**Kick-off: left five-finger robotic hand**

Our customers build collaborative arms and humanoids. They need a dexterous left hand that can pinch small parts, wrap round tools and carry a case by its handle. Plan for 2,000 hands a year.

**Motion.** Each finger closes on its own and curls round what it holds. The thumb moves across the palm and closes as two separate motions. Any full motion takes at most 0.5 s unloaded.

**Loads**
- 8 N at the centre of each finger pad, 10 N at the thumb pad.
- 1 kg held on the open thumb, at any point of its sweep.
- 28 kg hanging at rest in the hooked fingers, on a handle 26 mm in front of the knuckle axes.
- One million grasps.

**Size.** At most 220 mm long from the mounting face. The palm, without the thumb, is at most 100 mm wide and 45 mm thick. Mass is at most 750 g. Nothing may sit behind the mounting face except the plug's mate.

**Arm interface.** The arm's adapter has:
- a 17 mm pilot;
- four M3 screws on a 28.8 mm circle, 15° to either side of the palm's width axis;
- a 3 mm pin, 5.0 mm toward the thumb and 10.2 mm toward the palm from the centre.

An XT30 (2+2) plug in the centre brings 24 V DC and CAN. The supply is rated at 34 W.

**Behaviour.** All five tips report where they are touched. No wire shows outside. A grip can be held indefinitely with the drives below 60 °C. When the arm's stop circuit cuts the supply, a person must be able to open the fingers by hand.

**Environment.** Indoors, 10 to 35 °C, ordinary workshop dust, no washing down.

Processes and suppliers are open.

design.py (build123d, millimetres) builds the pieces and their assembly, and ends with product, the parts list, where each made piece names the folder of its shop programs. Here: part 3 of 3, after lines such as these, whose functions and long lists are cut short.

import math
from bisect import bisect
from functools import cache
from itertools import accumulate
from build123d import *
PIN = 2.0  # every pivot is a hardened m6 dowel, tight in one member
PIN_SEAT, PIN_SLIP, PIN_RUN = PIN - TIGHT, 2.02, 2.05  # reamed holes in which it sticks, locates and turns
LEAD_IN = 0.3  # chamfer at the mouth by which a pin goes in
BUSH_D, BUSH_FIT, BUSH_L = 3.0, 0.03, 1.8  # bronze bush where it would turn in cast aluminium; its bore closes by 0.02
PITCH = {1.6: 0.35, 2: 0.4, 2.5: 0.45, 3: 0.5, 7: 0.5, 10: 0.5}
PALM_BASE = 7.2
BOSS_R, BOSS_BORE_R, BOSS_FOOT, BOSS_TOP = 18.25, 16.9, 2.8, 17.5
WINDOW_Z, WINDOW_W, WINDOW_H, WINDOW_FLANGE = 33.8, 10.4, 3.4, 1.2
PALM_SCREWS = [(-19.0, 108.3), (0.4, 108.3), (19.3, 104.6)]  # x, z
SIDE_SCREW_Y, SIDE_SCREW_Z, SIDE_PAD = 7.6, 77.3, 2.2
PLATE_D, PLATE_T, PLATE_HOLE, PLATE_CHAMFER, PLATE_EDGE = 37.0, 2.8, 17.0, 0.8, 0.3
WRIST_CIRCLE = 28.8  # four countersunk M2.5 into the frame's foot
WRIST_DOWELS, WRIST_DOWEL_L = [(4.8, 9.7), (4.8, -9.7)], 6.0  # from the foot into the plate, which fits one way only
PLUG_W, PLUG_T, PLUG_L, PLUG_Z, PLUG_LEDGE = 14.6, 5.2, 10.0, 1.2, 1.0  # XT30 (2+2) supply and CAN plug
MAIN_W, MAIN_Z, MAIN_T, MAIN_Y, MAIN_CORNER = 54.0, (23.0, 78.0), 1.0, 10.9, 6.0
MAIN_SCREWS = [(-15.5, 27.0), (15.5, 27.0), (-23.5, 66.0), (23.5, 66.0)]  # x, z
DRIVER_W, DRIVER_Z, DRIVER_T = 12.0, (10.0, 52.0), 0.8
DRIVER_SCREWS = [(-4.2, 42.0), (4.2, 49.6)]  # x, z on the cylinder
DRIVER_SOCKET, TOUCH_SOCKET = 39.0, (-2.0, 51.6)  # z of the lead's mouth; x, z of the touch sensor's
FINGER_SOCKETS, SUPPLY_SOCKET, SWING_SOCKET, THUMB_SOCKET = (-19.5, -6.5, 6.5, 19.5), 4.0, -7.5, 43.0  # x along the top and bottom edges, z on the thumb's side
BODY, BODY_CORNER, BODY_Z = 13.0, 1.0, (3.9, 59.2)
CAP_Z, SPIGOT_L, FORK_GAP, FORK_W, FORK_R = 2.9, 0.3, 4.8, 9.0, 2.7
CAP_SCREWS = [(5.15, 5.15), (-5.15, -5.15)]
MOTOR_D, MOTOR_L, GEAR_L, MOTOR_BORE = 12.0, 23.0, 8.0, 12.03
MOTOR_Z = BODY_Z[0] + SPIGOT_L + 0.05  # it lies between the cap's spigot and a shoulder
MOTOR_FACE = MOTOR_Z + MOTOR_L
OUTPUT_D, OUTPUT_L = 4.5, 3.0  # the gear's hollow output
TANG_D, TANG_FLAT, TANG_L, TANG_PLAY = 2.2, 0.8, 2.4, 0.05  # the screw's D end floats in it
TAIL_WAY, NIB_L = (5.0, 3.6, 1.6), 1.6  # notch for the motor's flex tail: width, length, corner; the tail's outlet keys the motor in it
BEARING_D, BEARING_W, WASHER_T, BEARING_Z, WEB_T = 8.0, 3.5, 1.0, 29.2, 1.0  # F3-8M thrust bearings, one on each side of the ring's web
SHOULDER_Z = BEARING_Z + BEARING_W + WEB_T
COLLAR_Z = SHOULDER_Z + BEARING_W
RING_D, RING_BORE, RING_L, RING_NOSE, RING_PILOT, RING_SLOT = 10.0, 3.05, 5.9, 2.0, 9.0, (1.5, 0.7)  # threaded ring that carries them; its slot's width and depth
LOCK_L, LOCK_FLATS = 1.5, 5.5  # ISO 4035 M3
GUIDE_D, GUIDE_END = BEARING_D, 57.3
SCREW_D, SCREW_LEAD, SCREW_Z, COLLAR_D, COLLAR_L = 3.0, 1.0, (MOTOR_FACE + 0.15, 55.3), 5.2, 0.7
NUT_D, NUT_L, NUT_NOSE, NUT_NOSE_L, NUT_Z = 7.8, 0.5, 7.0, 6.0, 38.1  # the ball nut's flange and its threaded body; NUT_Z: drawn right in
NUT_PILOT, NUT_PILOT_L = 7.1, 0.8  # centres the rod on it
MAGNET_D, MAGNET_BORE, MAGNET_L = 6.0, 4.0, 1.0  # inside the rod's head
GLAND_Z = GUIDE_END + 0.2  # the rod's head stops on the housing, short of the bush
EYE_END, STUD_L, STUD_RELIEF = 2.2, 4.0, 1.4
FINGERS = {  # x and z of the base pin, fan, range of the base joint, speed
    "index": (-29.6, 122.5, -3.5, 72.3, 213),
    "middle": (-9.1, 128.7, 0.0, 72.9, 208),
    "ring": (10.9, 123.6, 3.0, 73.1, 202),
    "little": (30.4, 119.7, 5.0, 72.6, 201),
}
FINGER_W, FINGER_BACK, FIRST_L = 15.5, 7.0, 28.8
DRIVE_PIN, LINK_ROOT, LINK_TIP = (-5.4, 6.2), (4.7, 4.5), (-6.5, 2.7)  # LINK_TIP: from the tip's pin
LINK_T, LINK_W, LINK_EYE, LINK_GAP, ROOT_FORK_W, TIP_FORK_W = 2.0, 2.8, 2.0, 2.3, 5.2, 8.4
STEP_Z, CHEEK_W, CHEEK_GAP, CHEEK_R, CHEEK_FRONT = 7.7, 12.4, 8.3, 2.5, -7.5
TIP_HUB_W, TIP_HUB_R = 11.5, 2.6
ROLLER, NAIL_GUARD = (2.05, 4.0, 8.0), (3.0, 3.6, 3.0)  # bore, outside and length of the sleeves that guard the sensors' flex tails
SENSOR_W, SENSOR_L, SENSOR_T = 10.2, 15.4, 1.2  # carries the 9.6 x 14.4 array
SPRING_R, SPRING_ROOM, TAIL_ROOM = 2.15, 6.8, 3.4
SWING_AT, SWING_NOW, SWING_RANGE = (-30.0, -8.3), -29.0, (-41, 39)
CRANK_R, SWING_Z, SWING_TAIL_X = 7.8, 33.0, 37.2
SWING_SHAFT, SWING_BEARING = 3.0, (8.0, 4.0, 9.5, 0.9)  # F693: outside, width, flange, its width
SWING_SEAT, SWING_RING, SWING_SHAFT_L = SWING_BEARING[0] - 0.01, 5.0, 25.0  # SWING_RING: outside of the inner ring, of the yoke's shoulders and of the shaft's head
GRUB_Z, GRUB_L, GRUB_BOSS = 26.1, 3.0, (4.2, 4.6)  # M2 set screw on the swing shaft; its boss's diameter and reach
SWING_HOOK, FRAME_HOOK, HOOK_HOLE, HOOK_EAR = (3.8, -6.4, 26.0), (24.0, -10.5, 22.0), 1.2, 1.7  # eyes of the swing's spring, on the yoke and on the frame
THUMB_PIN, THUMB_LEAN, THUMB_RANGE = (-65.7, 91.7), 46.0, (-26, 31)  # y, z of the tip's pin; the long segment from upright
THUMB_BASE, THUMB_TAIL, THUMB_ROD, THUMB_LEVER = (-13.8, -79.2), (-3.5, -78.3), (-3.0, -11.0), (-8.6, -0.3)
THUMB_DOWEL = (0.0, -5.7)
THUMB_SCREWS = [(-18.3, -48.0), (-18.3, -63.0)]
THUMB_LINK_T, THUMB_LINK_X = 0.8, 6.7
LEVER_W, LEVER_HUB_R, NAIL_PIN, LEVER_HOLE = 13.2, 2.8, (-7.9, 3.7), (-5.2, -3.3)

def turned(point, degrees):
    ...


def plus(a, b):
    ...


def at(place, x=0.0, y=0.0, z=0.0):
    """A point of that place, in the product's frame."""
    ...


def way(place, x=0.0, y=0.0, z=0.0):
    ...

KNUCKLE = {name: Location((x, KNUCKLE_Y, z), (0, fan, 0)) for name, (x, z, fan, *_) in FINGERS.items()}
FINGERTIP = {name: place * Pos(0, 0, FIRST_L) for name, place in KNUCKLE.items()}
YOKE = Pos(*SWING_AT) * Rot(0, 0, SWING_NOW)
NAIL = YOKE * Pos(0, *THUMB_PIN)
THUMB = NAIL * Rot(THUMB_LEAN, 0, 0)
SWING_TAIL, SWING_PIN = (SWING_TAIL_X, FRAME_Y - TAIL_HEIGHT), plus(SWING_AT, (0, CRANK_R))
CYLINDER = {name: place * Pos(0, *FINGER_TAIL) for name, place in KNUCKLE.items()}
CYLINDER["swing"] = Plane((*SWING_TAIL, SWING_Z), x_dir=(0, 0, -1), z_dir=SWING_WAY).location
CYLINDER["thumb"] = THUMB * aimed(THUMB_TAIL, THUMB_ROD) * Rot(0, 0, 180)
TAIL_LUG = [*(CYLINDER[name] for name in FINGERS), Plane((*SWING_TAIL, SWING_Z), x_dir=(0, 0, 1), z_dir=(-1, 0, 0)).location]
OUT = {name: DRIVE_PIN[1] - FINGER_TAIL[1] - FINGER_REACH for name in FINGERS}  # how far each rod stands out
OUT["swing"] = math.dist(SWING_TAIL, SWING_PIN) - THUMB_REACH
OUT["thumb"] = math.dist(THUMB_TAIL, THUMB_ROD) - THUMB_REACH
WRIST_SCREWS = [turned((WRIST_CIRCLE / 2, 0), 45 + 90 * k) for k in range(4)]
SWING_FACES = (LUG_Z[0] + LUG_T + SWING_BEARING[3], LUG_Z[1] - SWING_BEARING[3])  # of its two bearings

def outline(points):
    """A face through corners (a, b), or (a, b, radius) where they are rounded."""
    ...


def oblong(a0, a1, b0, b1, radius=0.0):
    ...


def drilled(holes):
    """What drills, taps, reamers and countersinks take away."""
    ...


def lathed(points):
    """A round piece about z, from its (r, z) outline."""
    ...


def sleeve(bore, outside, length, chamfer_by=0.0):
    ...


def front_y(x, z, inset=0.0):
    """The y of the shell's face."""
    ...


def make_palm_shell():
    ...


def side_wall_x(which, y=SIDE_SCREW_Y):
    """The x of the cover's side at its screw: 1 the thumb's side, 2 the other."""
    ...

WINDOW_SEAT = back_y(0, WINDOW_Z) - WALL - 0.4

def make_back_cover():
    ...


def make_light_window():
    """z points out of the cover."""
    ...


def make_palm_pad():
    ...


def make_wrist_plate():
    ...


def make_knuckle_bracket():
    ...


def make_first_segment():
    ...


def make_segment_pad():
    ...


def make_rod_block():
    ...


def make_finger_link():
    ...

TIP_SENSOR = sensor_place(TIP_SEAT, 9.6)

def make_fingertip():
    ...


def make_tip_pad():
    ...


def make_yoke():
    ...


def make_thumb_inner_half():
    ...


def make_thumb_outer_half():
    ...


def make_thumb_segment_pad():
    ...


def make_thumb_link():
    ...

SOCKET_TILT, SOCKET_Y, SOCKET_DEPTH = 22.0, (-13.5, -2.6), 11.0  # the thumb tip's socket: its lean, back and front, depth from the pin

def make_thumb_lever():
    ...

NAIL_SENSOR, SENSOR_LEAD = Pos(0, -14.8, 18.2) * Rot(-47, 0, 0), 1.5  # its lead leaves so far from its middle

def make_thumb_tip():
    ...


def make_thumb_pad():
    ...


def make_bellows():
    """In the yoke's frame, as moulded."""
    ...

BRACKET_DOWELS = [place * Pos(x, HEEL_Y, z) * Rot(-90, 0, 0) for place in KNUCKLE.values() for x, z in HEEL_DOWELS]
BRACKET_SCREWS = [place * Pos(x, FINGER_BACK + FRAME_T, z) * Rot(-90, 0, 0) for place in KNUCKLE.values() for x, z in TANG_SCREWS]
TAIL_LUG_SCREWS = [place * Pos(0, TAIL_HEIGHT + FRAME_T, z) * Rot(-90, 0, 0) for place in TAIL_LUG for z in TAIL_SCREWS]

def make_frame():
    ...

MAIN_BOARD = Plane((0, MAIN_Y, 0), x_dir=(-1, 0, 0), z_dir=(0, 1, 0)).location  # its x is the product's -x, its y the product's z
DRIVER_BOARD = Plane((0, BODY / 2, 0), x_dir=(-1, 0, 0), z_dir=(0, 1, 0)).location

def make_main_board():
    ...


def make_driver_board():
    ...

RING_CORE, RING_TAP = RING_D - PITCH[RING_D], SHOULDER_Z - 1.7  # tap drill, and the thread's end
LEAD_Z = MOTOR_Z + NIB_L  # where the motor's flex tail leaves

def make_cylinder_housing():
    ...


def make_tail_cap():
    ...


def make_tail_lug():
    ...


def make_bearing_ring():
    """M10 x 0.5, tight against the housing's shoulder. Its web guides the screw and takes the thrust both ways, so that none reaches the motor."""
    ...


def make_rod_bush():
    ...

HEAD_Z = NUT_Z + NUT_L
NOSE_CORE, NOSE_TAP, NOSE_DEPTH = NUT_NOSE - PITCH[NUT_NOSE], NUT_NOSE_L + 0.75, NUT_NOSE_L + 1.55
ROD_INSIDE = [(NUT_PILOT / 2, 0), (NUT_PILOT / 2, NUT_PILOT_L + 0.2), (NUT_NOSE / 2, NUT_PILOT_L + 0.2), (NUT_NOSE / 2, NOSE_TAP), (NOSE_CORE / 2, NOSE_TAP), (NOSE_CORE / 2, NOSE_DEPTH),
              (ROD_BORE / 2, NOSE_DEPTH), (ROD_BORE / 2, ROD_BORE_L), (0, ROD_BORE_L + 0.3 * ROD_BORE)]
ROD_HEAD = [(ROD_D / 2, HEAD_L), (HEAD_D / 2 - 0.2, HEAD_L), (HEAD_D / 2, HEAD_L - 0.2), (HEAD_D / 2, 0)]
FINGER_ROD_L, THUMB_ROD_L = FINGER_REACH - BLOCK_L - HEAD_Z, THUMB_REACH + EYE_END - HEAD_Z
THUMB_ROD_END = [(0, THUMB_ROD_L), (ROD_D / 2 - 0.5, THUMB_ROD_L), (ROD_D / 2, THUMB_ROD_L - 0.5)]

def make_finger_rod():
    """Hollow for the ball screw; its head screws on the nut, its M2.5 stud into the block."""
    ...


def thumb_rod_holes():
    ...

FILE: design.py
def make_thumb_rod():
    with BuildPart() as rod:
        add(lathed([*ROD_INSIDE, *THUMB_ROD_END, *ROD_HEAD]))
        add(drilled(thumb_rod_holes()), mode=Mode.SUBTRACT)
    return rod.part


def bush_outline(length):
    """From the end that is pressed in first."""
    r = (BUSH_D + BUSH_FIT) / 2
    return [(r - 0.15, 0), (r, 0.25), (r, length)]


def make_pivot_bush():
    """One in each cheek of a first segment."""
    return lathed([(PIN_RUN / 2, 0), *bush_outline(BUSH_L), (PIN_RUN / 2, BUSH_L)])


def make_spring_bush():
    """Through a fingertip's hub, or loose on the thumb's dowel; the spring's coil rides on it."""
    return lathed([(PIN_RUN / 2, 0), *bush_outline(TIP_HUB_W), (PIN_RUN / 2, TIP_HUB_W)])


# ---------------------------------------------------------------- springs

# Torsion springs: wire, angles at which it meets and leaves the coil, the two legs, degrees by which it is wound up as it is fitted, outward kink of the second leg
TIP_SPRING = (0.7, 25.6, 8 * 360 - 5.4, 7.9, 7.9, 45.0, 0)  # 16 N mm open and 39 closed, against 10 from the finger's weight
THUMB_SPRING = (1.0, -19.3, 12 * 360 + 24.9, 5.0, 10.2, 80.0, 70)  # 45 to 70 N mm at the thumb's base, against 35
KINK_R, COIL_GAP = 1.2, 0.04
SWING_SPRING = (0.65, 4.3, 53, 35.2)  # wire, outside, coils and free length; 6 to 12 N, 37 to 72 N mm at the yoke, against 35 from the thumb's weight


def spring_path(spring):
    """A torsion spring's two legs, each from its coil about z outward."""
    wire, first, last, leg_in, leg_out, _, kink = spring
    half = (last - first) / 720 * (wire + COIL_GAP)
    a, b = Vector(*turned((SPRING_R, 0), first), -half), Vector(*turned((SPRING_R, 0), last), half)
    bend = b + Vector(*turned(plus((KINK_R, 0), turned((-KINK_R, 0), -kink)), last), 0)
    arcs = [Edge.make_tangent_arc(b, (*turned((0, 1), last), 0), bend)] if kink else []
    return Wire([Edge.make_line(a, a - Vector(*turned((0, leg_in), first), 0))]), Wire([*arcs, Edge.make_line(bend, bend + Vector(*turned((0, leg_out), last - kink), 0))])


def torsion_spring(spring):
    wire, legs = spring[0], spring_path(spring)
    low, high = ((leg @ 0).Z for leg in legs)
    with BuildPart() as coil:
        add(Pos(0, 0, low - wire / 2) * sleeve(2 * SPRING_R - wire, 2 * SPRING_R + wire, high - low + wire))
        for leg in legs:
            with BuildSketch(Plane(leg @ 0, z_dir=leg % 0)):
                Circle(wire / 2 - 0.005)
            sweep(path=leg)
    return coil.part


def make_tip_spring():
    """Pulls the finger toward open, so that its pins never cross their play."""
    return torsion_spring(TIP_SPRING)


def make_thumb_spring():
    """Opens the thumb likewise: one leg on the rod pin's boss, the other on the lever's peg."""
    return torsion_spring(THUMB_SPRING)


THUMB_COIL = THUMB * Pos(0.3, *THUMB_DOWEL) * Plane((0, 0, 0), x_dir=(0, -1, 0), z_dir=(-1, 0, 0)).location
SWING_HOOKS = (Vector(at(YOKE, *SWING_HOOK)), Vector(FRAME_HOOK))
SWING_SPRING_L = round((SWING_HOOKS[1] - SWING_HOOKS[0]).length - 2 * HOOK_EAR - 0.6, 1)


def make_swing_spring():
    """Hooked in the yoke's ear and the frame's post; it keeps the swing's two pins on one side of their play."""
    wire, outside, *_ = SWING_SPRING
    return sleeve(outside - 2 * wire, outside, SWING_SPRING_L)


# ---------------------------------------------------------------- bought parts

def make_dowel(length):
    r = PIN / 2
    return lathed([(0, 0), (r - 0.2, 0), (r, 0.2), (r, length - 0.2), (r - 0.2, length), (0, length)])


def make_swing_shaft():
    """Slides in from below until its head meets the lower bearing's inner ring."""
    r, head = SWING_SHAFT / 2 - 0.005, SWING_RING / 2
    return lathed([(0, -1), (head, -1), (head, 0), (r, 0), (r, SWING_SHAFT_L - LEAD_IN), (r - LEAD_IN, SWING_SHAFT_L), (0, SWING_SHAFT_L)])


def make_screw(kind, d, length):
    """kind: "cap" (ISO 4762), "sunk" (ISO 10642) or "pan" (ISO 7045)."""
    r, key = d / 2, {1.6: 1.5, 2: 1.5, 2.5: 1.5, 3: 2.5}[d]
    cap = {1.6: 1.5, 2: 1.9, 3: 2.75}.get(d, 0)
    head = {"cap": [(r, 0), (cap, 0), (cap, 0.9 * d), (cap - 0.08 * d, d), (0, d)], "sunk": [(r, -0.62 * d), (1.12 * d, 0), (0, 0)],
            "pan": [(r, 0), (d, 0), (d, 0.36 * d), (0.6 * d, 0.8 * d), (0, 0.8 * d)]}[kind]
    with BuildPart() as screw:
        add(lathed([(0, -length), (0.76 * r, -length), (r, 0.12 * d - length), *head]))
        with BuildSketch(Plane.XY.offset(head[-1][1])):
            if kind == "pan":
                Rectangle(d, 0.25 * d)
                Rectangle(0.25 * d, d)
            else:
                RegularPolygon(key / 2 * (0.87 if kind == "sunk" and d < 2.5 else 1), 6, major_radius=False)
        extrude(amount=-0.45 * d, mode=Mode.SUBTRACT)
    return screw.part


def make_set_screw(d, length):
    """ISO 4026."""
    with BuildPart() as screw:
        add(lathed([(0, -length), (d / 4, -length), (d / 2, d / 4 - length), (d / 2, 0), (0, 0)]))
        with BuildSketch():
            RegularPolygon(0.45, 6, major_radius=False)
        extrude(amount=-0.6 * d, mode=Mode.SUBTRACT)
    return screw.part


def make_lock_nut():
    """Draws the two thrust bearings against the ring's web and the screw's collar."""
    with BuildPart() as nut:
        with BuildSketch():
            RegularPolygon(LOCK_FLATS / 2, 6, major_radius=False)
            Circle(SCREW_D / 2, mode=Mode.SUBTRACT)
        extrude(amount=LOCK_L)
    return nut.part


def tang_section(play=0.0):
    """The ball screw's D end."""
    with BuildSketch() as section:
        Circle(TANG_D / 2 + play)
        with Locations((TANG_FLAT + play + 1, 0)):
            Rectangle(2, 3, mode=Mode.SUBTRACT)
    return section.sketch


def make_gear_motor():
    r, seam, bore = MOTOR_D / 2, MOTOR_L - GEAR_L, OUTPUT_D / 2 + 0.02
    with BuildPart() as motor:
        add(lathed([(0, 0), (r, 0), (r, seam - 0.2), (r - 0.15, seam), (r, seam + 0.2), (r, MOTOR_L - LEAD_IN), (r - LEAD_IN, MOTOR_L), (bore, MOTOR_L), (bore, MOTOR_L - OUTPUT_L), (0, MOTOR_L - OUTPUT_L)]))
        with BuildSketch():
            add(oblong(0.05 - TAIL_WAY[0] / 2, TAIL_WAY[0] / 2 - 0.05, r - 1, BODY / 2 - 0.1))
        extrude(amount=NIB_L)
    return motor.part


def make_motor_shaft():
    """The last planet carrier's hub, with a D socket and its lead-in."""
    socket, mouth = tang_section(TANG_PLAY), TANG_D / 2 + TANG_PLAY + LEAD_IN
    with BuildPart() as shaft:
        add(lathed([(0, -OUTPUT_L), (OUTPUT_D / 2, -OUTPUT_L), (OUTPUT_D / 2, 0), (mouth, 0), (TANG_FLAT, TANG_FLAT - mouth), (0, TANG_FLAT - mouth)]))
        extrude(socket, amount=-TANG_L - 0.1, mode=Mode.SUBTRACT)
    return shaft.part


def make_ball_screw():
    """In the cylinder's frame: D end, M3 thread, journal, collar and track."""
    section, (low, high), r = tang_section(), SCREW_Z, SCREW_D / 2
    with BuildPart() as screw:
        add(lathed([(0, low), (r, low), (r, COLLAR_Z), (COLLAR_D / 2, COLLAR_Z), (COLLAR_D / 2, COLLAR_Z + COLLAR_L), (r, COLLAR_Z + COLLAR_L), (r, high - 0.3), (r - 0.3, high), (0, high)]))
        extrude(Pos(0, 0, low) * section, amount=-TANG_L)
        chamfer(screw.faces().sort_by(Axis.Z)[0].edges(), 0.2)
    return screw.part


def make_ball_nut():
    r, pilot, step = SCREW_D / 2 + 0.02, NUT_PILOT / 2 - 0.005, NUT_L + NUT_PILOT_L
    return lathed([(r, 0), (NUT_D / 2, 0), (NUT_D / 2, NUT_L), (pilot, NUT_L), (pilot, step), (NUT_NOSE / 2, step), (NUT_NOSE / 2, NUT_L + NUT_NOSE_L), (r, NUT_L + NUT_NOSE_L)])


def make_housing_washer():
    """A thrust bearing's fixed washer, on z = 0, with its cage of balls."""
    r, bore, top = BEARING_D / 2, SCREW_D / 2 + 0.1, BEARING_W - WASHER_T - 0.01
    return lathed([(bore, 0), (r, 0), (r, WASHER_T), (r - 0.3, WASHER_T), (r - 0.3, top), (bore, top)])


def make_swing_outer_ring():
    """The flange at z = 0."""
    d, w, flange, flange_w = SWING_BEARING
    r = SWING_RING / 2 + 0.1
    return lathed([(r, 0), (flange / 2, 0), (flange / 2, flange_w), (d / 2, flange_w), (d / 2, w), (r, w)])


def make_touch_sensor():
    with BuildPart() as sensor:
        with BuildSketch():
            RectangleRounded(SENSOR_W, SENSOR_L, 3.0)
        extrude(amount=SENSOR_T)
    return sensor.part


def make_wrist_plug():
    """Mouth down: two power pins and two signal pins in a keyed shroud."""
    with BuildPart() as plug:
        with BuildSketch():
            RectangleRounded(PLUG_W, PLUG_T, 1.0)
        extrude(amount=PLUG_L)
        with BuildSketch():
            add(outline([(-6.6, -1.9), (6.6, -1.9), (6.6, 0.9), (5.6, 1.9), (-6.6, 1.9)]))
            with Locations((-4.4, 0), (0.6, 0)):
                Circle(1.0, mode=Mode.SUBTRACT)
            with Locations((4.6, 0.8), (4.6, -0.8)):
                Circle(0.35, mode=Mode.SUBTRACT)
        extrude(amount=5.5, mode=Mode.SUBTRACT)
    return plug.part


# ---------------------------------------------------------------- assembly

ACROSS = Plane.YZ.location  # lays a piece's z along x


def pinned(place, point, length):
    """A dowel along x through that (y, z), centred."""
    return place * Pos(-length / 2, *point) * ACROSS


def laid(place, a, b, x):
    """A link from (y, z) a toward b, its underside at x."""
    return place * Plane((x, *a), x_dir=(0, b[0] - a[0], b[1] - a[1]), z_dir=(1, 0, 0)).location


def facing(point, direction):
    return Plane(point, z_dir=direction).location


if __name__ == "__main__":
    bracket, first, grip, block, link = make_knuckle_bracket(), make_first_segment(), make_segment_pad(), make_rod_block(), make_finger_link()
    fingertip, tip_pad, sensor, tip_spring, thumb_link = make_fingertip(), make_tip_pad(), make_touch_sensor(), make_tip_spring(), make_thumb_link()
    housing, cap, lug, bearing_ring, lock_nut, gland = make_cylinder_housing(), make_tail_cap(), make_tail_lug(), make_bearing_ring(), make_lock_nut(), make_rod_bush()
    finger_rod, thumb_rod, driver = make_finger_rod(), make_thumb_rod(), make_driver_board()
    motor, motor_shaft, ball_screw, ball_nut = make_gear_motor(), make_motor_shaft(), make_ball_screw(), make_ball_nut()
    shaft_washer, housing_washer, magnet = sleeve(SCREW_D, BEARING_D - 0.2, WASHER_T), make_housing_washer(), sleeve(MAGNET_BORE, MAGNET_D, MAGNET_L)
    swing_inner, swing_outer = sleeve(SWING_SHAFT, SWING_RING, SWING_BEARING[1]), make_swing_outer_ring()
    bush, spring_bush, roller = make_pivot_bush(), make_spring_bush(), sleeve(*ROLLER)
    dowel = {length: make_dowel(length) for length in (5, 6, 8, 12, 14, 15, 16, 18)}
    cap_screw, board_screw, sunk_2 = make_screw("cap", 1.6, 5), make_screw("pan", 1.6, 3), make_screw("sunk", 2, 6)
    palm_screw, wrist_screw, main_screw, thumb_screw = make_screw("sunk", 2.5, 8), make_screw("sunk", 2.5, 8), make_screw("pan", 2, 4), make_screw("cap", 2, 8)
    knuckles, tips, cylinders = KNUCKLE.values(), FINGERTIP.values(), CYLINDER.values()
    rods = {name: place * Pos(0, 0, OUT[name]) for name, place in CYLINDER.items()}
    swing_seats = [facing((*SWING_AT, z), (0, 0, s)) for z, s in zip(SWING_FACES, (-1, 1))]
    thrust_seats = [place * facing((0, 0, z), (0, 0, s)) for place in cylinders for z, s in ((SHOULDER_Z - WEB_T, -1), (SHOULDER_Z, 1))]
    swing_coil = facing(sum(SWING_HOOKS, Vector()) / 2, SWING_HOOKS[1] - SWING_HOOKS[0]) * Pos(0, 0, -SWING_SPRING_L / 2)
    SUNK = 0.1  # countersunk heads lie so far below the face

    assembly = Compound(children=[
        Location() * make_frame(),  # Frame-1
        Location() * make_palm_shell(),  # Palm shell-1
        Location() * make_palm_pad(),  # Palm pad-1
        Location() * make_back_cover(),  # Back cover-1
        Plane((0, WINDOW_SEAT, WINDOW_Z), x_dir=(1, 0, 0), z_dir=(0, 1, 0)).location * make_light_window(),  # Light window-1
        Location() * make_wrist_plate(),  # Wrist plate-1
        Location((0, 0, PLUG_Z), (0, 0, 180)) * make_wrist_plug(),  # Wrist plug-1
        MAIN_BOARD * make_main_board(),  # Main board-1
        *[place * bracket for place in knuckles],  # Knuckle bracket
        *[place * first for place in knuckles],  # First segment
        *[place * grip for place in knuckles],  # Segment pad
        *[place * Pos(0, *DRIVE_PIN) * block for place in knuckles],  # Rod block
        *[laid(place, LINK_ROOT, plus(LINK_TIP, (0, FIRST_L)), -LINK_T / 2) * link for place in knuckles],  # Finger link
        *[place * fingertip for place in tips],  # Fingertip
        *[place * tip_pad for place in tips],  # Tip pad
        *[place * ACROSS * tip_spring for place in tips],  # Tip spring
        *[place * sensor for place in (*(tip * TIP_SENSOR for tip in tips), NAIL * NAIL_SENSOR)],  # Touch sensor
        YOKE * make_yoke(),  # Yoke-1
        THUMB * make_thumb_inner_half(),  # Thumb inner half-1
        THUMB * make_thumb_outer_half(),  # Thumb outer half-1
        THUMB * make_thumb_segment_pad(),  # Thumb segment pad-1
        *[laid(THUMB, THUMB_TAIL, THUMB_LEVER, x) * thumb_link for x in (THUMB_LINK_X, -THUMB_LINK_X - THUMB_LINK_T)],  # Thumb link
        NAIL * make_thumb_lever(),  # Thumb lever-1
        NAIL * make_thumb_tip(),  # Thumb tip-1
        NAIL * make_thumb_pad(),  # Thumb pad-1
        THUMB_COIL * make_thumb_spring(),  # Thumb spring-1
        swing_coil * make_swing_spring(),  # Swing spring-1
        YOKE * make_bellows(),  # Bellows-1
        *[place * lug for place in TAIL_LUG],  # Tail lug
        *[place * housing for place in cylinders],  # Cylinder housing
        *[place * cap for place in cylinders],  # Tail cap
        *[place * Pos(0, 0, MOTOR_Z) * motor for place in cylinders],  # Gear motor
        *[place * Pos(0, 0, MOTOR_FACE) * motor_shaft for place in cylinders],  # Motor shaft
        *[place * Pos(0, 0, SHOULDER_Z - RING_L) * bearing_ring for place in cylinders],  # Bearing ring
        *[place * Pos(0, 0, BEARING_Z - LOCK_L) * lock_nut for place in cylinders],  # Lock nut
        *[place * Pos(0, 0, BEARING_W - WASHER_T) * shaft_washer for place in thrust_seats],  # Screw bearing inner
        *[place * housing_washer for place in thrust_seats],  # Screw bearing outer
        *[place * ball_screw for place in cylinders],  # Ball screw
        *[place * Pos(0, 0, NUT_Z) * ball_nut for place in rods.values()],  # Ball nut
        *[rods[name] * Pos(0, 0, HEAD_Z) * finger_rod for name in FINGERS],  # Finger rod
        *[rods[name] * Pos(0, 0, HEAD_Z) * thumb_rod for name in ("swing", "thumb")],  # Thumb rod
        *[place * Pos(0, 0, HEAD_Z + NOSE_DEPTH - MAGNET_L) * magnet for place in rods.values()],  # Position magnet
        *[place * Pos(0, 0, GLAND_Z) * gland for place in cylinders],  # Rod bush
        *[place * DRIVER_BOARD * driver for place in cylinders],  # Driver board
        *[place * swing_inner for place in swing_seats],  # Swing bearing inner
        *[place * swing_outer for place in swing_seats],  # Swing bearing outer
        Pos(*SWING_AT, SWING_FACES[0] - SWING_BEARING[1]) * make_swing_shaft(),  # Swing shaft-1
        YOKE * facing((-SWING_SHAFT / 2 - GRUB_L + 0.005, 0, GRUB_Z), (-1, 0, 0)) * make_set_screw(2, GRUB_L),  # Swing set screw-1
        *[place * facing((s * (CHEEK_W / 2 - 0.08 - BUSH_L), 0, 0), (s, 0, 0)) * bush for place in knuckles for s in (1, -1)],  # Pivot bush
        *[pinned(place, point, TIP_HUB_W) * spring_bush for place, point in (*((tip, (0, 0)) for tip in tips), (THUMB, THUMB_DOWEL))],  # Spring bush
        *[pinned(place, (0, 0), ROLLER[2]) * roller for place in knuckles],  # Lead sleeve
        NAIL * NAIL_SENSOR * Pos(0, SENSOR_LEAD, -NAIL_GUARD[2]) * sleeve(*NAIL_GUARD),  # Thumb lead sleeve-1
        *[pinned(place, (0, 0), 16) * dowel[16] for place in knuckles],  # Knuckle pin
        *[pinned(place, (0, 0), 15) * dowel[15] for place in tips],  # Joint pin
        *[place * dowel[5] for place in BRACKET_DOWELS],  # Bracket dowel
        *[Pos(x, y, BOSS_FOOT - PLATE_T + 0.3) * dowel[WRIST_DOWEL_L] for x, y in WRIST_DOWELS],  # Wrist dowel
        *[pinned(THUMB, point, 15) * dowel[15] for point in (THUMB_TAIL, THUMB_LEVER)],  # Thumb link pin
        *[pinned(place, DRIVE_PIN, 12) * dowel[12] for place in knuckles],  # Rod pin
        pinned(THUMB, THUMB_ROD, 14) * dowel[14],  # Thumb rod pin-1
        *[pinned(place, LINK_ROOT, 5) * dowel[5] for place in knuckles],  # Link root pin
        *[pinned(place, LINK_TIP, 8) * dowel[8] for place in tips],  # Link tip pin
        *[pinned(place, (0, 0), 8) * dowel[8] for place in TAIL_LUG],  # Tail pin
        Pos(*SWING_PIN, SWING_Z - 4) * dowel[8],  # Crank pin-1
        *[pinned(THUMB, point, 18) * dowel[18] for point in (THUMB_BASE, (0, 0), THUMB_DOWEL)],  # Thumb pin
        pinned(NAIL, NAIL_PIN, 16) * dowel[16],  # Thumb tip pin-1
        *[place * facing((x, y, CAP_Z), (0, 0, -1)) * cap_screw for place in cylinders for x, y in CAP_SCREWS],  # Cap screw
        *[place * facing((x, BODY / 2 + DRIVER_T, z), (0, 1, 0)) * board_screw for place in cylinders for x, z in DRIVER_SCREWS],  # Driver screw
        *[place * Pos(0, 0, -SUNK) * sunk_2 for place in BRACKET_SCREWS],  # Bracket screw
        *[place * Pos(0, 0, -SUNK) * sunk_2 for place in TAIL_LUG_SCREWS],  # Lug screw
        *[facing((x, front_y(x, z) + SUNK, z), (0, -1, 0)) * palm_screw for x, z in PALM_SCREWS],  # Palm screw
        *[facing((side_wall_x(which) - s * SUNK, SIDE_SCREW_Y, SIDE_SCREW_Z), (s, 0, 0)) * sunk_2 for which, s in ((1, -1), (2, 1))],  # Side screw
        *[facing((0, s * WRIST_CIRCLE / 2, BOSS_FOOT - PLATE_T + SUNK), (0, 0, -1)) * sunk_2 for s in (1, -1)],  # Boss screw
        *[facing((x, y, BOSS_FOOT - PLATE_T + SUNK), (0, 0, -1)) * wrist_screw for x, y in WRIST_SCREWS],  # Wrist screw
        *[facing((x, MAIN_Y + MAIN_T, z), (0, 1, 0)) * main_screw for x, z in MAIN_SCREWS],  # Board screw
        *[THUMB * facing((-4.0, *point), (-1, 0, 0)) * thumb_screw for point in THUMB_SCREWS],  # Thumb screw
    ])

    SILVER, RUBBER, STEEL = "#d9dadc paint", "#3a3a3c rubber", "stainless steel"

    def made(name, material, finish, **words):
        return {name: {"folder": name.lower().replace(" ", "_"), "material": material, "finish": finish, **words}}

    def thread(male, d, start, end):
        return {"male": male, "d": d, "pitch": PITCH[d], "from": [0, 0, start], "to": [0, 0, end]}

    MOTOR = "brushless gear motor 12 mm, 24 V 8 W, Hall sensors, planetary 25:1 with a hollow D output"
    BALL_SCREW = "ball screw 3 x 1 with a nut threaded M7 x 0.5, made to drawing"
    THRUST = "thrust ball bearing F3-8M, 3 x 8 x 3.5"  # 590 N static, against 245 at the most
    nose = [thread(False, NUT_NOSE, NUT_PILOT_L + 0.2, NOSE_TAP)]
    pieces = {
        **made("Frame", "aluminium A380", "aluminium"),
        **made("Palm shell", "aluminium A380", SILVER),
        **made("Back cover", "aluminium A380", SILVER),
        **made("Palm pad", "silicone", RUBBER),
        **made("Light window", "PC", "#12b4ee plastic"),
        **made("Wrist plate", "aluminium 6061-T6", "aluminium"),
        **made("Main board", "FR4", "green"),
        **made("Driver board", "FR4", "green"),
        **made("Knuckle bracket", "aluminium A380", "aluminium"),
        **made("First segment", "aluminium A380", "aluminium"),
        **made("Segment pad", "silicone", RUBBER),
        **made("Rod block", "sintered stainless steel", STEEL),
        **made("Finger link", "stainless steel 304", STEEL),
        **made("Fingertip", "aluminium A380", "aluminium"),
        **made("Tip pad", "silicone", RUBBER),
        **made("Tip spring", "stainless spring steel 301", STEEL, flexible=True),
        **made("Yoke", "alloy steel 42CrMo4", "nickel"),
        **made("Thumb inner half", "aluminium A380", "aluminium"),
        **made("Thumb outer half", "aluminium A380", "aluminium"),
        **made("Thumb segment pad", "silicone", RUBBER),
        **made("Thumb link", "stainless steel 304", STEEL),
        **made("Thumb lever", "aluminium 7075-T6", "aluminium"),
        **made("Thumb tip", "aluminium A380", "aluminium"),
        **made("Thumb pad", "silicone", RUBBER),
        **made("Thumb spring", "stainless spring steel 301", STEEL),
        **made("Swing spring", "stainless steel 304", STEEL),
        **made("Bellows", "silicone", RUBBER),
        **made("Tail lug", "sintered stainless steel", STEEL),
        **made("Cylinder housing", "aluminium 6061-T6", "aluminium", threads=[thread(False, RING_D, MOTOR_FACE, RING_TAP)]),
        **made("Tail cap", "stainless steel 420", STEEL),
        **made("Bearing ring", "brass C360", "brass", threads=[thread(True, RING_D, 0, RING_L - RING_NOSE)]),
        **made("Pivot bush", "phosphor bronze", "bronze"),
        **made("Spring bush", "phosphor bronze", "bronze"),
        **made("Rod bush", "phosphor bronze", "bronze"),
        **made("Finger rod", "stainless steel 303", STEEL, threads=[*nose, thread(True, 2.5, FINGER_ROD_L + STUD_RELIEF, FINGER_ROD_L + STUD_L)]),
        **made("Thumb rod", "stainless steel 303", STEEL, threads=nose),
        "Gear motor": {"bought": MOTOR, "material": "steel", "finish": STEEL, "grams": 13.8},
        "Motor shaft": {"bought": MOTOR, "material": "steel", "finish": STEEL, "grams": 0.3},
        "Ball screw": {"bought": BALL_SCREW, "material": "steel", "finish": STEEL, "grams": 1.7, "threads": [thread(True, SCREW_D, SCREW_Z[0], BEARING_Z + 0.5)]},
        "Ball nut": {"bought": BALL_SCREW, "material": "steel", "finish": STEEL, "grams": 1.5, "threads": [thread(True, NUT_NOSE, NUT_L + NUT_PILOT_L, NUT_L + NUT_NOSE_L)]},
        "Screw bearing inner": {"bought": THRUST, "material": "steel", "finish": STEEL, "grams": 0.3},
        "Screw bearing outer": {"bought": THRUST, "material": "steel", "finish": STEEL, "grams": 0.6},
        "Swing bearing inner": {"bought": "flanged ball bearing F693ZZ, 3 x 8 x 4", "material": "steel", "finish": STEEL, "grams": 0.3},
        "Swing bearing outer": {"bought": "flanged ball bearing F693ZZ, 3 x 8 x 4", "material": "steel", "finish": STEEL, "grams": 0.6},
        "Swing shaft": {"bought": f"hardened and ground hinge pin with a head, {SWING_SHAFT:g} g6 x {SWING_SHAFT_L:g}", "material": "bearing steel 100Cr6", "finish": STEEL, "grams": 1.5},
        "Position magnet": {"bought": "neodymium ring magnet 6 x 4 x 1, N38SH for 150 C", "material": "steel", "finish": "nickel", "grams": 0.12},
        "Touch sensor": {"bought": "piezoresistive touch sensor, 6 x 12 cells, 3.3 V I2C, with a four-way flex tail 2.5 wide", "material": "FR4", "finish": "#b8862d plastic", "grams": 0.4},  # a film on a thin board
        "Lead sleeve": {"bought": "PTFE tube 2 x 4, cut 8 long", "material": "PTFE", "finish": "grey plastic", "grams": 0.16},
        "Thumb lead sleeve": {"bought": "silicone sleeving 3 x 3.6, cut 3 long", "material": "silicone", "finish": RUBBER, "grams": 0.01},
        "Wrist plug": {"bought": "XT30 (2+2) plug, 15 A", "material": "PA6", "finish": "black plastic", "grams": 1.6},
        **{name: {"bought": f"hardened dowel pin {PIN:g} m6 x {length:g}", "material": "bearing steel 100Cr6", "finish": STEEL, "grams": round(0.006 * PIN * PIN * length, 2)} for name, length in (
            ("Knuckle pin", 16), ("Joint pin", 15), ("Thumb link pin", 15), ("Rod pin", 12), ("Thumb rod pin", 14), ("Link root pin", 5), ("Link tip pin", 8),
            ("Tail pin", 8), ("Crank pin", 8), ("Thumb pin", 18), ("Thumb tip pin", 16), ("Bracket dowel", 5), ("Wrist dowel", WRIST_DOWEL_L))},
        **{name: {"bought": "ISO10642 M2x6", "finish": "blackened steel"} for name in ("Bracket screw", "Lug screw")},  # class 10.9
        **{name: {"bought": size, "finish": STEEL} for name, size in (
            ("Cap screw", "ISO4762 M1.6x5"), ("Driver screw", "ISO7045 M1.6x3"), ("Palm screw", "ISO10642 M2.5x8"), ("Side screw", "ISO10642 M2x6"),
            ("Boss screw", "ISO10642 M2x6"), ("Wrist screw", "ISO10642 M2.5x8"), ("Board screw", "ISO7045 M2x4"), ("Thumb screw", "ISO4762 M2x8"),
            ("Lock nut", "ISO4035 M3"), ("Swing set screw", "ISO4026 M2x3"))},
    }

    # Every thread is set in threadlocker, those of the drive (bearing ring, lock nut, ball nut, rod stud) in a high-strength grade; no join says so
    # Pivots and ball screws are greased for life with MoS2 grease.
    # "glue" is silicone adhesive on primer under pads, sleeve and bellows, and epoxy elsewhere. A stop on the press tool sets each dowel's and bush's depth.
    bodies, joins, joints, loops, couples, drives, cables, order = {"palm": []}, [], [], [], [], [], [], []
    X, Y, Z, LESS_X, LESS_Y, LESS_Z = (1, 0, 0), (0, 1, 0), (0, 0, 1), (-1, 0, 0), (0, -1, 0), (0, 0, -1)
    WORLD, FLEX = Location(), (0.15, "#b8862d plastic")

    def put(copies, place=WORLD, side=None, travel=0):
        """A step of the assembly: the copies come from that side of the place."""
        step = {"put": [copies] if isinstance(copies, str) else list(copies)}
        return {**step, "from": way(place, *Vector(side).normalized()), "travel": travel} if side else step

    def hinge(name, on, moves, place, point=(0, 0), axis=X, **words):
        joints.append({"name": name, "type": "hinge", "on": on, "moves": moves, "at": at(place, 0, *point), "axis": way(place, *axis), **words})

    def pair(name, n):
        return [f"{name}-{2 * n - 1}", f"{name}-{2 * n}"]

    def cable(d, finish, *points):
        """points: (body, place, point, direction)."""
        cables.append({"d": d, "finish": finish, "through": [[body, at(place, *p), way(place, *Vector(to).normalized())] for body, place, p, to in points]})

    def cylinder(name, n, on, rod):
        """Bodies, joints and assembly of the n-th cylinder, whose tail pin is on that body."""
        place, inner, outer = CYLINDER[name], pair("Screw bearing inner", n), pair("Screw bearing outer", n)
        bodies[f"{name} cylinder"] = [*(f"{p}-{n}" for p in ("Cylinder housing", "Tail cap", "Gear motor", "Bearing ring", "Rod bush", "Driver board")),
                                      *outer, *pair("Cap screw", n), *pair("Driver screw", n)]
        bodies[f"{name} screw"] = [f"Ball screw-{n}", f"Motor shaft-{n}", f"Lock nut-{n}", *inner]
        bodies[f"{name} rod"] = [rod, f"Ball nut-{n}", f"Position magnet-{n}"]
        joins.extend([[f"Rod bush-{n}", f"Cylinder housing-{n}", "press"], [f"Position magnet-{n}", rod, "glue"]])
        hinge(f"{name} cylinder", on, f"{name} cylinder", place)
        joints.append({"name": f"{name} rod", "type": "slide", "on": f"{name} cylinder", "moves": f"{name} rod", "at": at(place, 0, 0, GUIDE_END), "axis": way(place, *Z)})
        hinge(f"{name} screw", f"{name} cylinder", f"{name} screw", place, (0, SHOULDER_Z), Z)
        couples.append({"follows": f"{name} screw", "drive": f"{name} rod", "ratio": -360 / SCREW_LEAD, "between": [f"Ball screw-{n}", f"Ball nut-{n}"], "unit": True})
        cable(*FLEX, (f"{name} cylinder", place, (0, BODY / 2 - 0.25, LEAD_Z), Z), (f"{name} cylinder", place, (0, BODY / 2 + 0.5, LEAD_Z + 1.6), (0, 1, 1.2)),
              (f"{name} cylinder", place, (0, BODY / 2 + DRIVER_T + 0.3, DRIVER_Z[0] - 0.2), Z), (f"{name} cylinder", place, (0, BODY / 2 + DRIVER_T + 0.3, DRIVER_Z[0] + 1.8), Z))
        spindle = [put([f"Ball screw-{n}", f"Ball nut-{n}"]), put([inner[1], outer[1]], place, LESS_Z, 14), put(f"Bearing ring-{n}", place, LESS_Z, 10), put([inner[0], outer[0]], place, LESS_Z, 9),
                   put(f"Lock nut-{n}", place, LESS_Z, 6), put(f"@{name} rod", place, Z, 18)]
        return [{"group": f"{name} rod", "steps": [put(rod), put(f"Position magnet-{n}", place, LESS_Z, 9)]}, {"group": f"{name} spindle", "steps": spindle},
                {"group": f"{name} cylinder", "steps": [
                    put(f"Cylinder housing-{n}"), put(f"Rod bush-{n}", place, Z, 4), put(f"@{name} spindle", place, LESS_Z, 75),
                    put([f"Gear motor-{n}", f"Motor shaft-{n}"], place, LESS_Z, 27), put(f"Tail cap-{n}", place, LESS_Z, 4), put(pair("Cap screw", n), place, LESS_Z, 12),
                    put(f"Driver board-{n}", place, Y, 4), put(pair("Driver screw", n), place, Y, 5)]}]

    def drive(joint, n, rated, peak, speed):
        drives.append({"joint": joint, "by": [f"Gear motor-{n}", f"Motor shaft-{n}"], "rated": rated, "peak": peak, "speed": speed, "brake": False})

    # Each motor gives 1.55 mN m at 0.33 A and runs at 45,000 rpm unloaded; 25:1 (80%) and a 1 mm lead (90%) make that 175 N on the rod, 200 N at the peak, and 30 mm/s.
    # A finger's rod has an arm of 5.4 (open) to 8.2 and needs 155 N at the most for 8 N at the pad; the swing's has 5.85 to 7.8, the thumb base's 10.3 to 8.1. All are rated at their least arm.
    # Holding 1 kg on the open thumb asks 1.16 N m of the swing, 150 to 200 N; 10 N at the thumb's pad ask 125 to 158 N of its base, with the spring.
    DRIVE_LEAD = 1.2  # four cores of 30 AWG
    LEAD_Y, TOUCH_Y, SOCKET_FACE = BODY / 2 + DRIVER_T + 0.9, BODY / 2 + DRIVER_T + 0.4, MAIN_Y + MAIN_T + 1.5
    for n, (name, (_, _, _, travel, speed)) in enumerate(FINGERS.items(), 1):
        base, tip, body = KNUCKLE[name], FINGERTIP[name], CYLINDER[name]
        bushes = pair("Pivot bush", n)
        first_, tip_ = f"{name} segment", f"{name} tip"
        bodies[first_] = [f"First segment-{n}", f"Segment pad-{n}", f"Rod pin-{n}", f"Joint pin-{n}", f"Lead sleeve-{n}", *bushes]
        bodies[tip_] = [f"Fingertip-{n}", f"Tip pad-{n}", f"Touch sensor-{n}", f"Link tip pin-{n}", f"Tip spring-{n}", f"Spring bush-{n}"]
        bodies[f"{name} link"] = [f"Finger link-{n}"]
        hinge(f"{name} base", "palm", first_, base, range=[0, travel])
        hinge(f"{name} tip", first_, tip_, tip)
        hinge(f"{name} link", "palm", f"{name} link", base, LINK_ROOT)
        order += cylinder(name, n, "palm", f"Finger rod-{n}")
        order[-1]["steps"].append(put(f"Rod block-{n}", body, Z, 6))
        bodies[f"{name} rod"].append(f"Rod block-{n}")
        bodies[f"{name} cylinder"].append(f"Tail pin-{n}")
        loops += [{"between": [f"{name} link", tip_], "at": at(tip, 0, *LINK_TIP), "axis": way(base, *X)},
                  {"between": [f"{name} rod", first_], "at": at(base, 0, *DRIVE_PIN), "axis": way(base, *X)}]
        drive(f"{name} base", n, 0.94, 1.08, speed)
        joins += [*([p, f"Knuckle bracket-{n}", "press"] for p in (f"Knuckle pin-{n}", f"Link root pin-{n}", *pair("Bracket dowel", n))), [f"Tail pin-{n}", f"Tail cap-{n}", "press"],
                  *([p, f"First segment-{n}", "press"] for p in (f"Rod pin-{n}", f"Joint pin-{n}", *bushes)), [f"Segment pad-{n}", f"First segment-{n}", "glue"],
                  *([p, f"Fingertip-{n}", "press"] for p in (f"Link tip pin-{n}", f"Spring bush-{n}")), *([p, f"Fingertip-{n}", "glue"] for p in (f"Touch sensor-{n}", f"Tip pad-{n}"))]
        along_link = (0, LINK_TIP[0] - LINK_ROOT[0], LINK_TIP[1] + FIRST_L - LINK_ROOT[1])
        order += [
            {"group": first_, "steps": [put(f"First segment-{n}"), put(bushes[0], base, X, 5), put(bushes[1], base, LESS_X, 5), put(f"Segment pad-{n}", base, LESS_Y, 6)]},
            {"group": tip_, "steps": [put(f"Fingertip-{n}"), put(f"Tip spring-{n}", base, LESS_Z, 14), put(f"Spring bush-{n}", base, X, 14),
                                      put(f"Touch sensor-{n}", tip * TIP_SENSOR, Z, 6), put(f"Tip pad-{n}", tip * TIP_SENSOR, Z, 10)]},
            {"group": f"{name} finger", "steps": [
                put(f"Knuckle bracket-{n}"), put(pair("Bracket dowel", n), base, Y, 6), put(f"Finger link-{n}", base, Z, 8), put(f"Link root pin-{n}", base, X, 12), put(f"@{first_}", base, along_link, 40),
                put(f"Lead sleeve-{n}", base, LESS_Y, 12), put(f"Knuckle pin-{n}", base, X, 17), put(f"@{tip_}", base, Z, 14), put([f"Joint pin-{n}", f"Link tip pin-{n}"], base, X, 17),
                put(f"@{name} cylinder", base, LESS_Y, 18), put(f"Rod pin-{n}", base, X, 16), put(f"Tail lug-{n}", base, LESS_Z, 14), put(f"Tail pin-{n}", base, X, 12)]}]
        cable(DRIVE_LEAD, "black rubber", (f"{name} cylinder", body, (0, LEAD_Y, DRIVER_SOCKET), Z), ("palm", base, (0, 7.6, -31.2), Y),
              ("palm", base, (0, 12.2, -36), LESS_Z), ("palm", WORLD, (FINGER_SOCKETS[n - 1], SOCKET_FACE, MAIN_Z[1] - 0.5), LESS_Z))
        # The sensor's tail lies beside the link in a bow, which gives the 6 mm that closing takes, and passes the base pin on the PTFE roller.
        cable(*FLEX, (tip_, tip * TIP_SENSOR, (0, -3, 0), LESS_Z), (tip_, tip, (0, -5.5, 21), (0, 0.7, -0.7)), (tip_, tip, (0, -1.2, 13), (0, 0.4, -0.9)), (tip_, tip, (0, 2.6, 5), (0, 0.2, -1)),
              (first_, base, (0.4, 3.2, FIRST_L), LESS_Z), (first_, base, (2.6, 2.0, 22), (0, -1, -0.8)), (first_, base, (2.6, -4.8, 15), LESS_Z), (first_, base, (2.6, -0.6, 9.6), (0, 1, -1)),
              ("palm", base, (2.6, 2.3, 0), LESS_Z), ("palm", base, (0.5, 2.4, -12), (-0.3, 0, -1)), (f"{name} cylinder", body, (TOUCH_SOCKET[0], TOUCH_Y, TOUCH_SOCKET[1]), LESS_Z))

    bodies["yoke"] = ["Yoke-1", "Swing shaft-1", "Swing set screw-1", "Crank pin-1", *pair("Swing bearing inner", 1)]
    bodies["thumb"] = ["Thumb inner half-1", "Thumb outer half-1", "Thumb segment pad-1", "Bellows-1", "Thumb spring-1", "Spring bush-5", "Thumb rod pin-1",
                       "Thumb pin-1", "Thumb pin-2", "Thumb pin-3", *pair("Thumb screw", 1)]
    bodies["thumb tip"] = ["Thumb lever-1", "Thumb tip-1", "Thumb pad-1", "Touch sensor-5", "Thumb lead sleeve-1", "Thumb tip pin-1"]
    bodies["thumb link"] = [*pair("Thumb link", 1), "Thumb link pin-2"]
    hinge("thumb swing", "palm", "yoke", YOKE, (0, SWING_Z), Z, range=list(SWING_RANGE))
    hinge("thumb base", "yoke", "thumb", THUMB, THUMB_BASE, LESS_X, range=list(THUMB_RANGE))
    hinge("thumb tip", "thumb", "thumb tip", THUMB, axis=LESS_X)
    hinge("thumb link", "yoke", "thumb link", THUMB, THUMB_TAIL)
    order += [*cylinder("swing", 5, "palm", "Thumb rod-1"), *cylinder("thumb", 6, "yoke", "Thumb rod-2")]
    bodies["swing cylinder"].append("Tail pin-5")
    bodies["thumb cylinder"].append("Thumb link pin-1")
    loops += [{"between": ["swing rod", "yoke"], "at": [*SWING_PIN, SWING_Z], "axis": Z},
              {"between": ["thumb rod", "thumb"], "at": at(THUMB, 0, *THUMB_ROD), "axis": way(THUMB, *X)},
              {"between": ["thumb link", "thumb tip"], "at": at(THUMB, 0, *THUMB_LEVER), "axis": way(THUMB, *X)}]
    drive("thumb swing", 5, 1.02, 1.17, 235)
    drive("thumb base", 6, 1.41, 1.62, 153)
    joins += [["Palm pad-1", "Palm shell-1", "glue"], ["Light window-1", "Back cover-1", "glue"], ["Wrist plug-1", "Frame-1", "glue"], ["Bellows-1", "Palm pad-1", "glue"],
              *([p, "Frame-1", "press"] for p in (*pair("Swing bearing outer", 1), *pair("Wrist dowel", 1))), ["Crank pin-1", "Yoke-1", "press"], ["Tail pin-5", "Tail cap-5", "press"], ["Thumb link pin-1", "Tail cap-6", "press"],
              *([p, f"Thumb {half} half-1", "press"] for p in ("Thumb rod pin-1", "Thumb pin-1", "Thumb pin-2", "Thumb pin-3") for half in ("inner", "outer")),
              *(["Thumb segment pad-1", f"Thumb {half} half-1", "glue"] for half in ("inner", "outer")), *(["Thumb link pin-2", p, "press"] for p in pair("Thumb link", 1)),
              ["Thumb tip pin-1", "Thumb tip-1", "press"], ["Thumb tip pin-1", "Thumb lever-1", "press"], *([p, "Thumb tip-1", "glue"] for p in ("Touch sensor-5", "Thumb pad-1", "Thumb lead sleeve-1")),
              *(["Bellows-1", f"Thumb {half} half-1", "glue"] for half in ("inner", "outer"))]
    order += [
        {"group": "thumb tip", "steps": [put("Thumb tip-1"), put("Thumb lead sleeve-1", NAIL * NAIL_SENSOR, Z, 12), put("Touch sensor-5", NAIL * NAIL_SENSOR, Z, 10),
                                         put("Thumb pad-1", NAIL * NAIL_SENSOR, Z, 14)]},
        {"group": "whole thumb", "steps": [
            put("Yoke-1"), put("@swing cylinder", CYLINDER["swing"], LESS_Z, 12), put("Crank pin-1", WORLD, Z, 12), put("Tail lug-5", WORLD, X, 14), put("Tail pin-5", WORLD, Z, 12),
            put("@thumb cylinder", THUMB, Z, 10), put("Thumb link pin-1", THUMB, LESS_X, 16), put("Thumb link-1", THUMB, X, 4), put("Thumb link pin-2", THUMB, LESS_X, 16),
            put("Thumb lever-1", THUMB, LESS_X, 16), put("Thumb link-2", THUMB, LESS_X, 4), put("Thumb spring-1", THUMB, (0, 1, -0.5), 16), put("Spring bush-5", THUMB, X, 16),
            put("Thumb outer half-1", THUMB, LESS_X, 18), put(["Thumb rod pin-1", "Thumb pin-3"], THUMB, X, 20), put("Thumb inner half-1", THUMB, X, 18),
            put(["Thumb pin-1", "Thumb pin-2"], THUMB, LESS_X, 20), put(pair("Thumb screw", 1), THUMB, LESS_X, 14), put("Thumb segment pad-1", THUMB, Y, 6),
            put("@thumb tip", NAIL * Rot(SOCKET_TILT, 0, 0), Z, 22), put("Thumb tip pin-1", NAIL, X, 20)]},
        {"group": "palm shell", "steps": [put("Palm shell-1"), put("Palm pad-1", WORLD, LESS_Y, 22)]},
        {"group": "back cover", "steps": [put("Back cover-1"), put("Light window-1", WORLD, LESS_Y, 22)]},
        put("Frame-1"), put("Wrist plug-1", WORLD, LESS_Z, 12), put(pair("Wrist dowel", 1), WORLD, LESS_Z, 6),
        {"put": ["Swing bearing inner-1", "Swing bearing outer-1"], "path": [[0, 0, 5], [0, -14, 0]]},
        {"put": ["Swing bearing inner-2", "Swing bearing outer-2"], "path": [[0, 0, -5], [0, -14, 0]]},
        put("@whole thumb", WORLD, LESS_Y, 30), put("Swing shaft-1", WORLD, LESS_Z, 30), put("Swing set screw-1", YOKE, LESS_X, 6), put(pair("Lug screw", 5), WORLD, Y, 8),
        put("Swing spring-1", WORLD, LESS_Y, 12),
        *(step for n, name in enumerate(FINGERS, 1) for step in (put(f"@{name} finger", WORLD, LESS_Y, 25), put([*pair("Bracket screw", n), *pair("Lug screw", n)], WORLD, Y, 8))),
        put("Main board-1", WORLD, Y, 6), put([f"Board screw-{k}" for k in range(1, 5)], WORLD, Y, 6),
        {"put": ["@palm shell"], "path": [[0, -7.5, 0], [-6, -6.5, 0], way(YOKE, 0, -10, 0), way(YOKE, 0, -54, 61), way(YOKE, 0, -40, 0)]},  # over the thumb, which stays in place
        put([f"Palm screw-{k}" for k in range(1, 4)], WORLD, LESS_Y, 10), {"put": ["Bellows-1"], "along": "Thumb outer half-1"},  # stretched over the thumb's tip
        put("@back cover", WORLD, Y, 22), put("Side screw-1", WORLD, LESS_X, 8), put("Side screw-2", WORLD, X, 8),
        put("Wrist plate-1", WORLD, LESS_Z, 5), put([*pair("Boss screw", 1), *(f"Wrist screw-{k}" for k in range(1, 5))], WORLD, LESS_Z, 9)]

    # Rails: 24 V (kept to 1.4 A by the main controller; all six motors at their peak would take 2.4 A) from the wrist plug through a 3 A fuse and the reverse diode, and on to each drive through its own 0.75 A fuse.
    # A clamp (31 to 45 V) takes what the motors give back; bridges and converters bear 60 V. Each board makes its own 3.3 V: 0.6 A on the main board, 0.3 A on a driver for its logic and sensors.
    # Motors 1 to 6: three phases (0.33 A, 0.38 at the peak, on 0.5 A contacts) and three Hall sensors by a flex tail to J2 of the cylinder's own driver board, which counts their steps,
    # finds its zero by the rod's magnet, and cuts the current back from 55 C at its thermistor.
    # Driver boards: 24 V, ground and the two lines of the serial bus by a four-core lead, plugged at both ends, to J2 to J5 (fingers), J6 (thumb base) and J7 (thumb swing).
    # Touch sensors: 3.3 V, ground, SCL and SDA by their own flex tail, which passes every slot, to J3 of their finger's driver board. CAN comes with the supply to J1.
    # There are no brakes, and the ball screws run back. A stop by CAN, or a reset of the main controller, leaves each drive holding its place; the arm's stop circuit cuts the 24 V,
    # and that frees the fingers, so nobody may stand under a load.
    for x, end, d, finish in ((4.4, 2.25, 1.2, "red rubber"), (-0.6, 0.75, 1.2, "black rubber"), (-3.8, -0.75, 0.8, "yellow rubber"), (-5.4, -2.25, 0.8, "green rubber")):
        cable(d, finish, ("palm", WORLD, (x, 0, PLUG_Z + PLUG_L), Z), ("palm", WORLD, ((x + end + SUPPLY_SOCKET) / 2, 6.5, 18.5), Y),
              ("palm", WORLD, (end + SUPPLY_SOCKET, SOCKET_FACE - 0.4, MAIN_Z[0] + 0.5), Z))
    cable(DRIVE_LEAD, "black rubber", ("swing cylinder", CYLINDER["swing"], (0, LEAD_Y, DRIVER_SOCKET), Z), ("palm", WORLD, (-6.5, -11.2, 26.7), (0, 1, -1)), ("palm", WORLD, (-7, -3, 19.5), Y),
          ("palm", WORLD, (SWING_SOCKET, 8.5, 18.2), Y), ("palm", WORLD, (SWING_SOCKET, SOCKET_FACE, MAIN_Z[0] + 0.5), Z))
    thumb_body, socket = CYLINDER["thumb"], NAIL * Rot(SOCKET_TILT, 0, 0)
    cable(DRIVE_LEAD, "black rubber", ("thumb cylinder", thumb_body, (0, LEAD_Y, DRIVER_SOCKET), Z), ("thumb cylinder", thumb_body, (-2.6, LEAD_Y + 0.1, DRIVER_SOCKET + 0.8), LESS_X),
          ("thumb", THUMB, (4.9, -13.3, -44), LESS_Z), ("thumb", THUMB, (5.0, -13.4, -65), LESS_Z), ("thumb", THUMB, (4.0, -16.0, -72.5), (0, -1, -1)), ("yoke", YOKE, (3.5, -20.0, 22.9), (0, 1, -0.3)),
          ("yoke", YOKE, (5.0, -12.5, 26.5), (0.3, 1, 1)), ("yoke", YOKE, (6.2, -6.5, 29.0), (0.3, 1, 0)), ("palm", WORLD, (-24.2, -4.5, 26.6), Y), ("palm", WORLD, (-26.5, 5, 27.6), (-0.4, 1, 0.3)),
          ("palm", WORLD, (-31.5, 12.4, 34.5), (-0.4, 0.3, 1)), ("palm", WORLD, (0.5 - MAIN_W / 2, SOCKET_FACE, THUMB_SOCKET), X))
    cable(*FLEX, ("thumb tip", NAIL * NAIL_SENSOR, (0, SENSOR_LEAD, 0), LESS_Z), ("thumb tip", NAIL * NAIL_SENSOR, (0, SENSOR_LEAD, -NAIL_GUARD[2]), LESS_Z),
          ("thumb tip", socket, (0, -11.5, 14), LESS_Z), ("thumb tip", socket, (0, -11.8, 1), LESS_Z), ("thumb", THUMB, (0, -12.0, -4), LESS_Z), ("thumb", THUMB, (1, -7.6, -9), LESS_Z),
          ("thumb", THUMB, (2, -11.4, -15), LESS_Z), ("thumb cylinder", thumb_body, (TOUCH_SOCKET[0], TOUCH_Y, TOUCH_SOCKET[1]), LESS_Z))

    def torsion(copy, place, spring, *ends):
        return {"copy": copy, **{end: [body, at(place, *(leg @ 1))] for end, body, leg in zip(("from", "to"), ends, spring_path(spring))}}

    springs = [*(torsion(f"Tip spring-{n}", FINGERTIP[name] * ACROSS, TIP_SPRING, f"{name} segment", f"{name} tip") for n, name in enumerate(FINGERS, 1)),
               torsion("Thumb spring-1", THUMB_COIL, THUMB_SPRING, "thumb", "thumb tip"),
               {"copy": "Swing spring-1", "from": ["yoke", at(swing_coil)], "to": ["palm", at(swing_coil, 0, 0, SWING_SPRING_L)]}]
    fingers = [f"{name} base" for name in FINGERS]

    product = {
        "name": "Five-finger dexterous hand, left",
        "yearly": 2000,
        "pieces": pieces, "bodies": bodies, "joins": joins, "joints": joints, "loops": loops, "couples": couples, "drives": drives, "springs": springs,
        "slings": [["Bellows-1", "palm", "thumb"]],  # a moulded boot, bonded at both ends, whose folds are just flat with the thumb wide open
        "cables": cables, "order": order,
        "tools": [*({"on": f"Tip pad-{n}", "at": at(place * TIP_SENSOR, 0, 0, 5), "payload_kg": 0.8} for n, place in enumerate(tips, 1)),
                  {"on": "Thumb pad-1", "at": at(NAIL * NAIL_SENSOR, 0, 0, 5), "payload_kg": 1.0}],
        "show": [{"move": {"thumb swing": SWING_RANGE[0], "thumb base": THUMB_RANGE[0]}, "seconds": 0.8},
                 {"move": {joint: 70 for joint in fingers}, "seconds": 1.0},
                 {"move": {joint: 0 for joint in fingers}, "seconds": 0.8},
                 {"move": {"thumb swing": 27, "thumb base": 0}, "seconds": 0.8},
                 {"move": {"index base": 36, "thumb base": 9}, "seconds": 0.8},
                 {"move": {"middle base": 66, "ring base": 70, "little base": 70}, "seconds": 0.8},
                 {"move": {**{joint: 0 for joint in fingers}, "thumb swing": 0, "thumb base": 0}, "seconds": 1.0}],
        # 28 kg hang at rest in the hooked fingers, on a handle 26 in front of the base pins: 1.8 N m a finger and 235 N on its rod, which the rated current holds but can't lift.
        "carries": [{"on": [f"First segment-{n}" for n in range(1, 5)], "newtons": 275, "way": [0, 0, 1]}],
        "stands": False, "mounted": ["Wrist plate-1"], "part_of": "robot arm",  # by the adapter of that arm, on the plate's pilot bore, pin hole and four free M3
        "spec": {"grams": 650, "size": [None, None, PALM_BASE + 191.8], "volts": 24, "watts": 34,
                 "loads": [*({"on": f"Fingertip-{n}", "newtons": 8, "at": at(tip * TIP_SENSOR), "way": way(tip * TIP_SENSOR, *LESS_Z)} for n, tip in enumerate(tips, 1)),
                           *({"on": f"Rod block-{n}", "newtons": 235, "at": at(place, 0, *DRIVE_PIN), "way": way(place, *Z)} for n, place in enumerate(knuckles, 1)),
                           {"on": "Thumb tip-1", "newtons": 10, "at": at(NAIL * NAIL_SENSOR), "way": way(NAIL * NAIL_SENSOR, *LESS_Z)}]},
    }
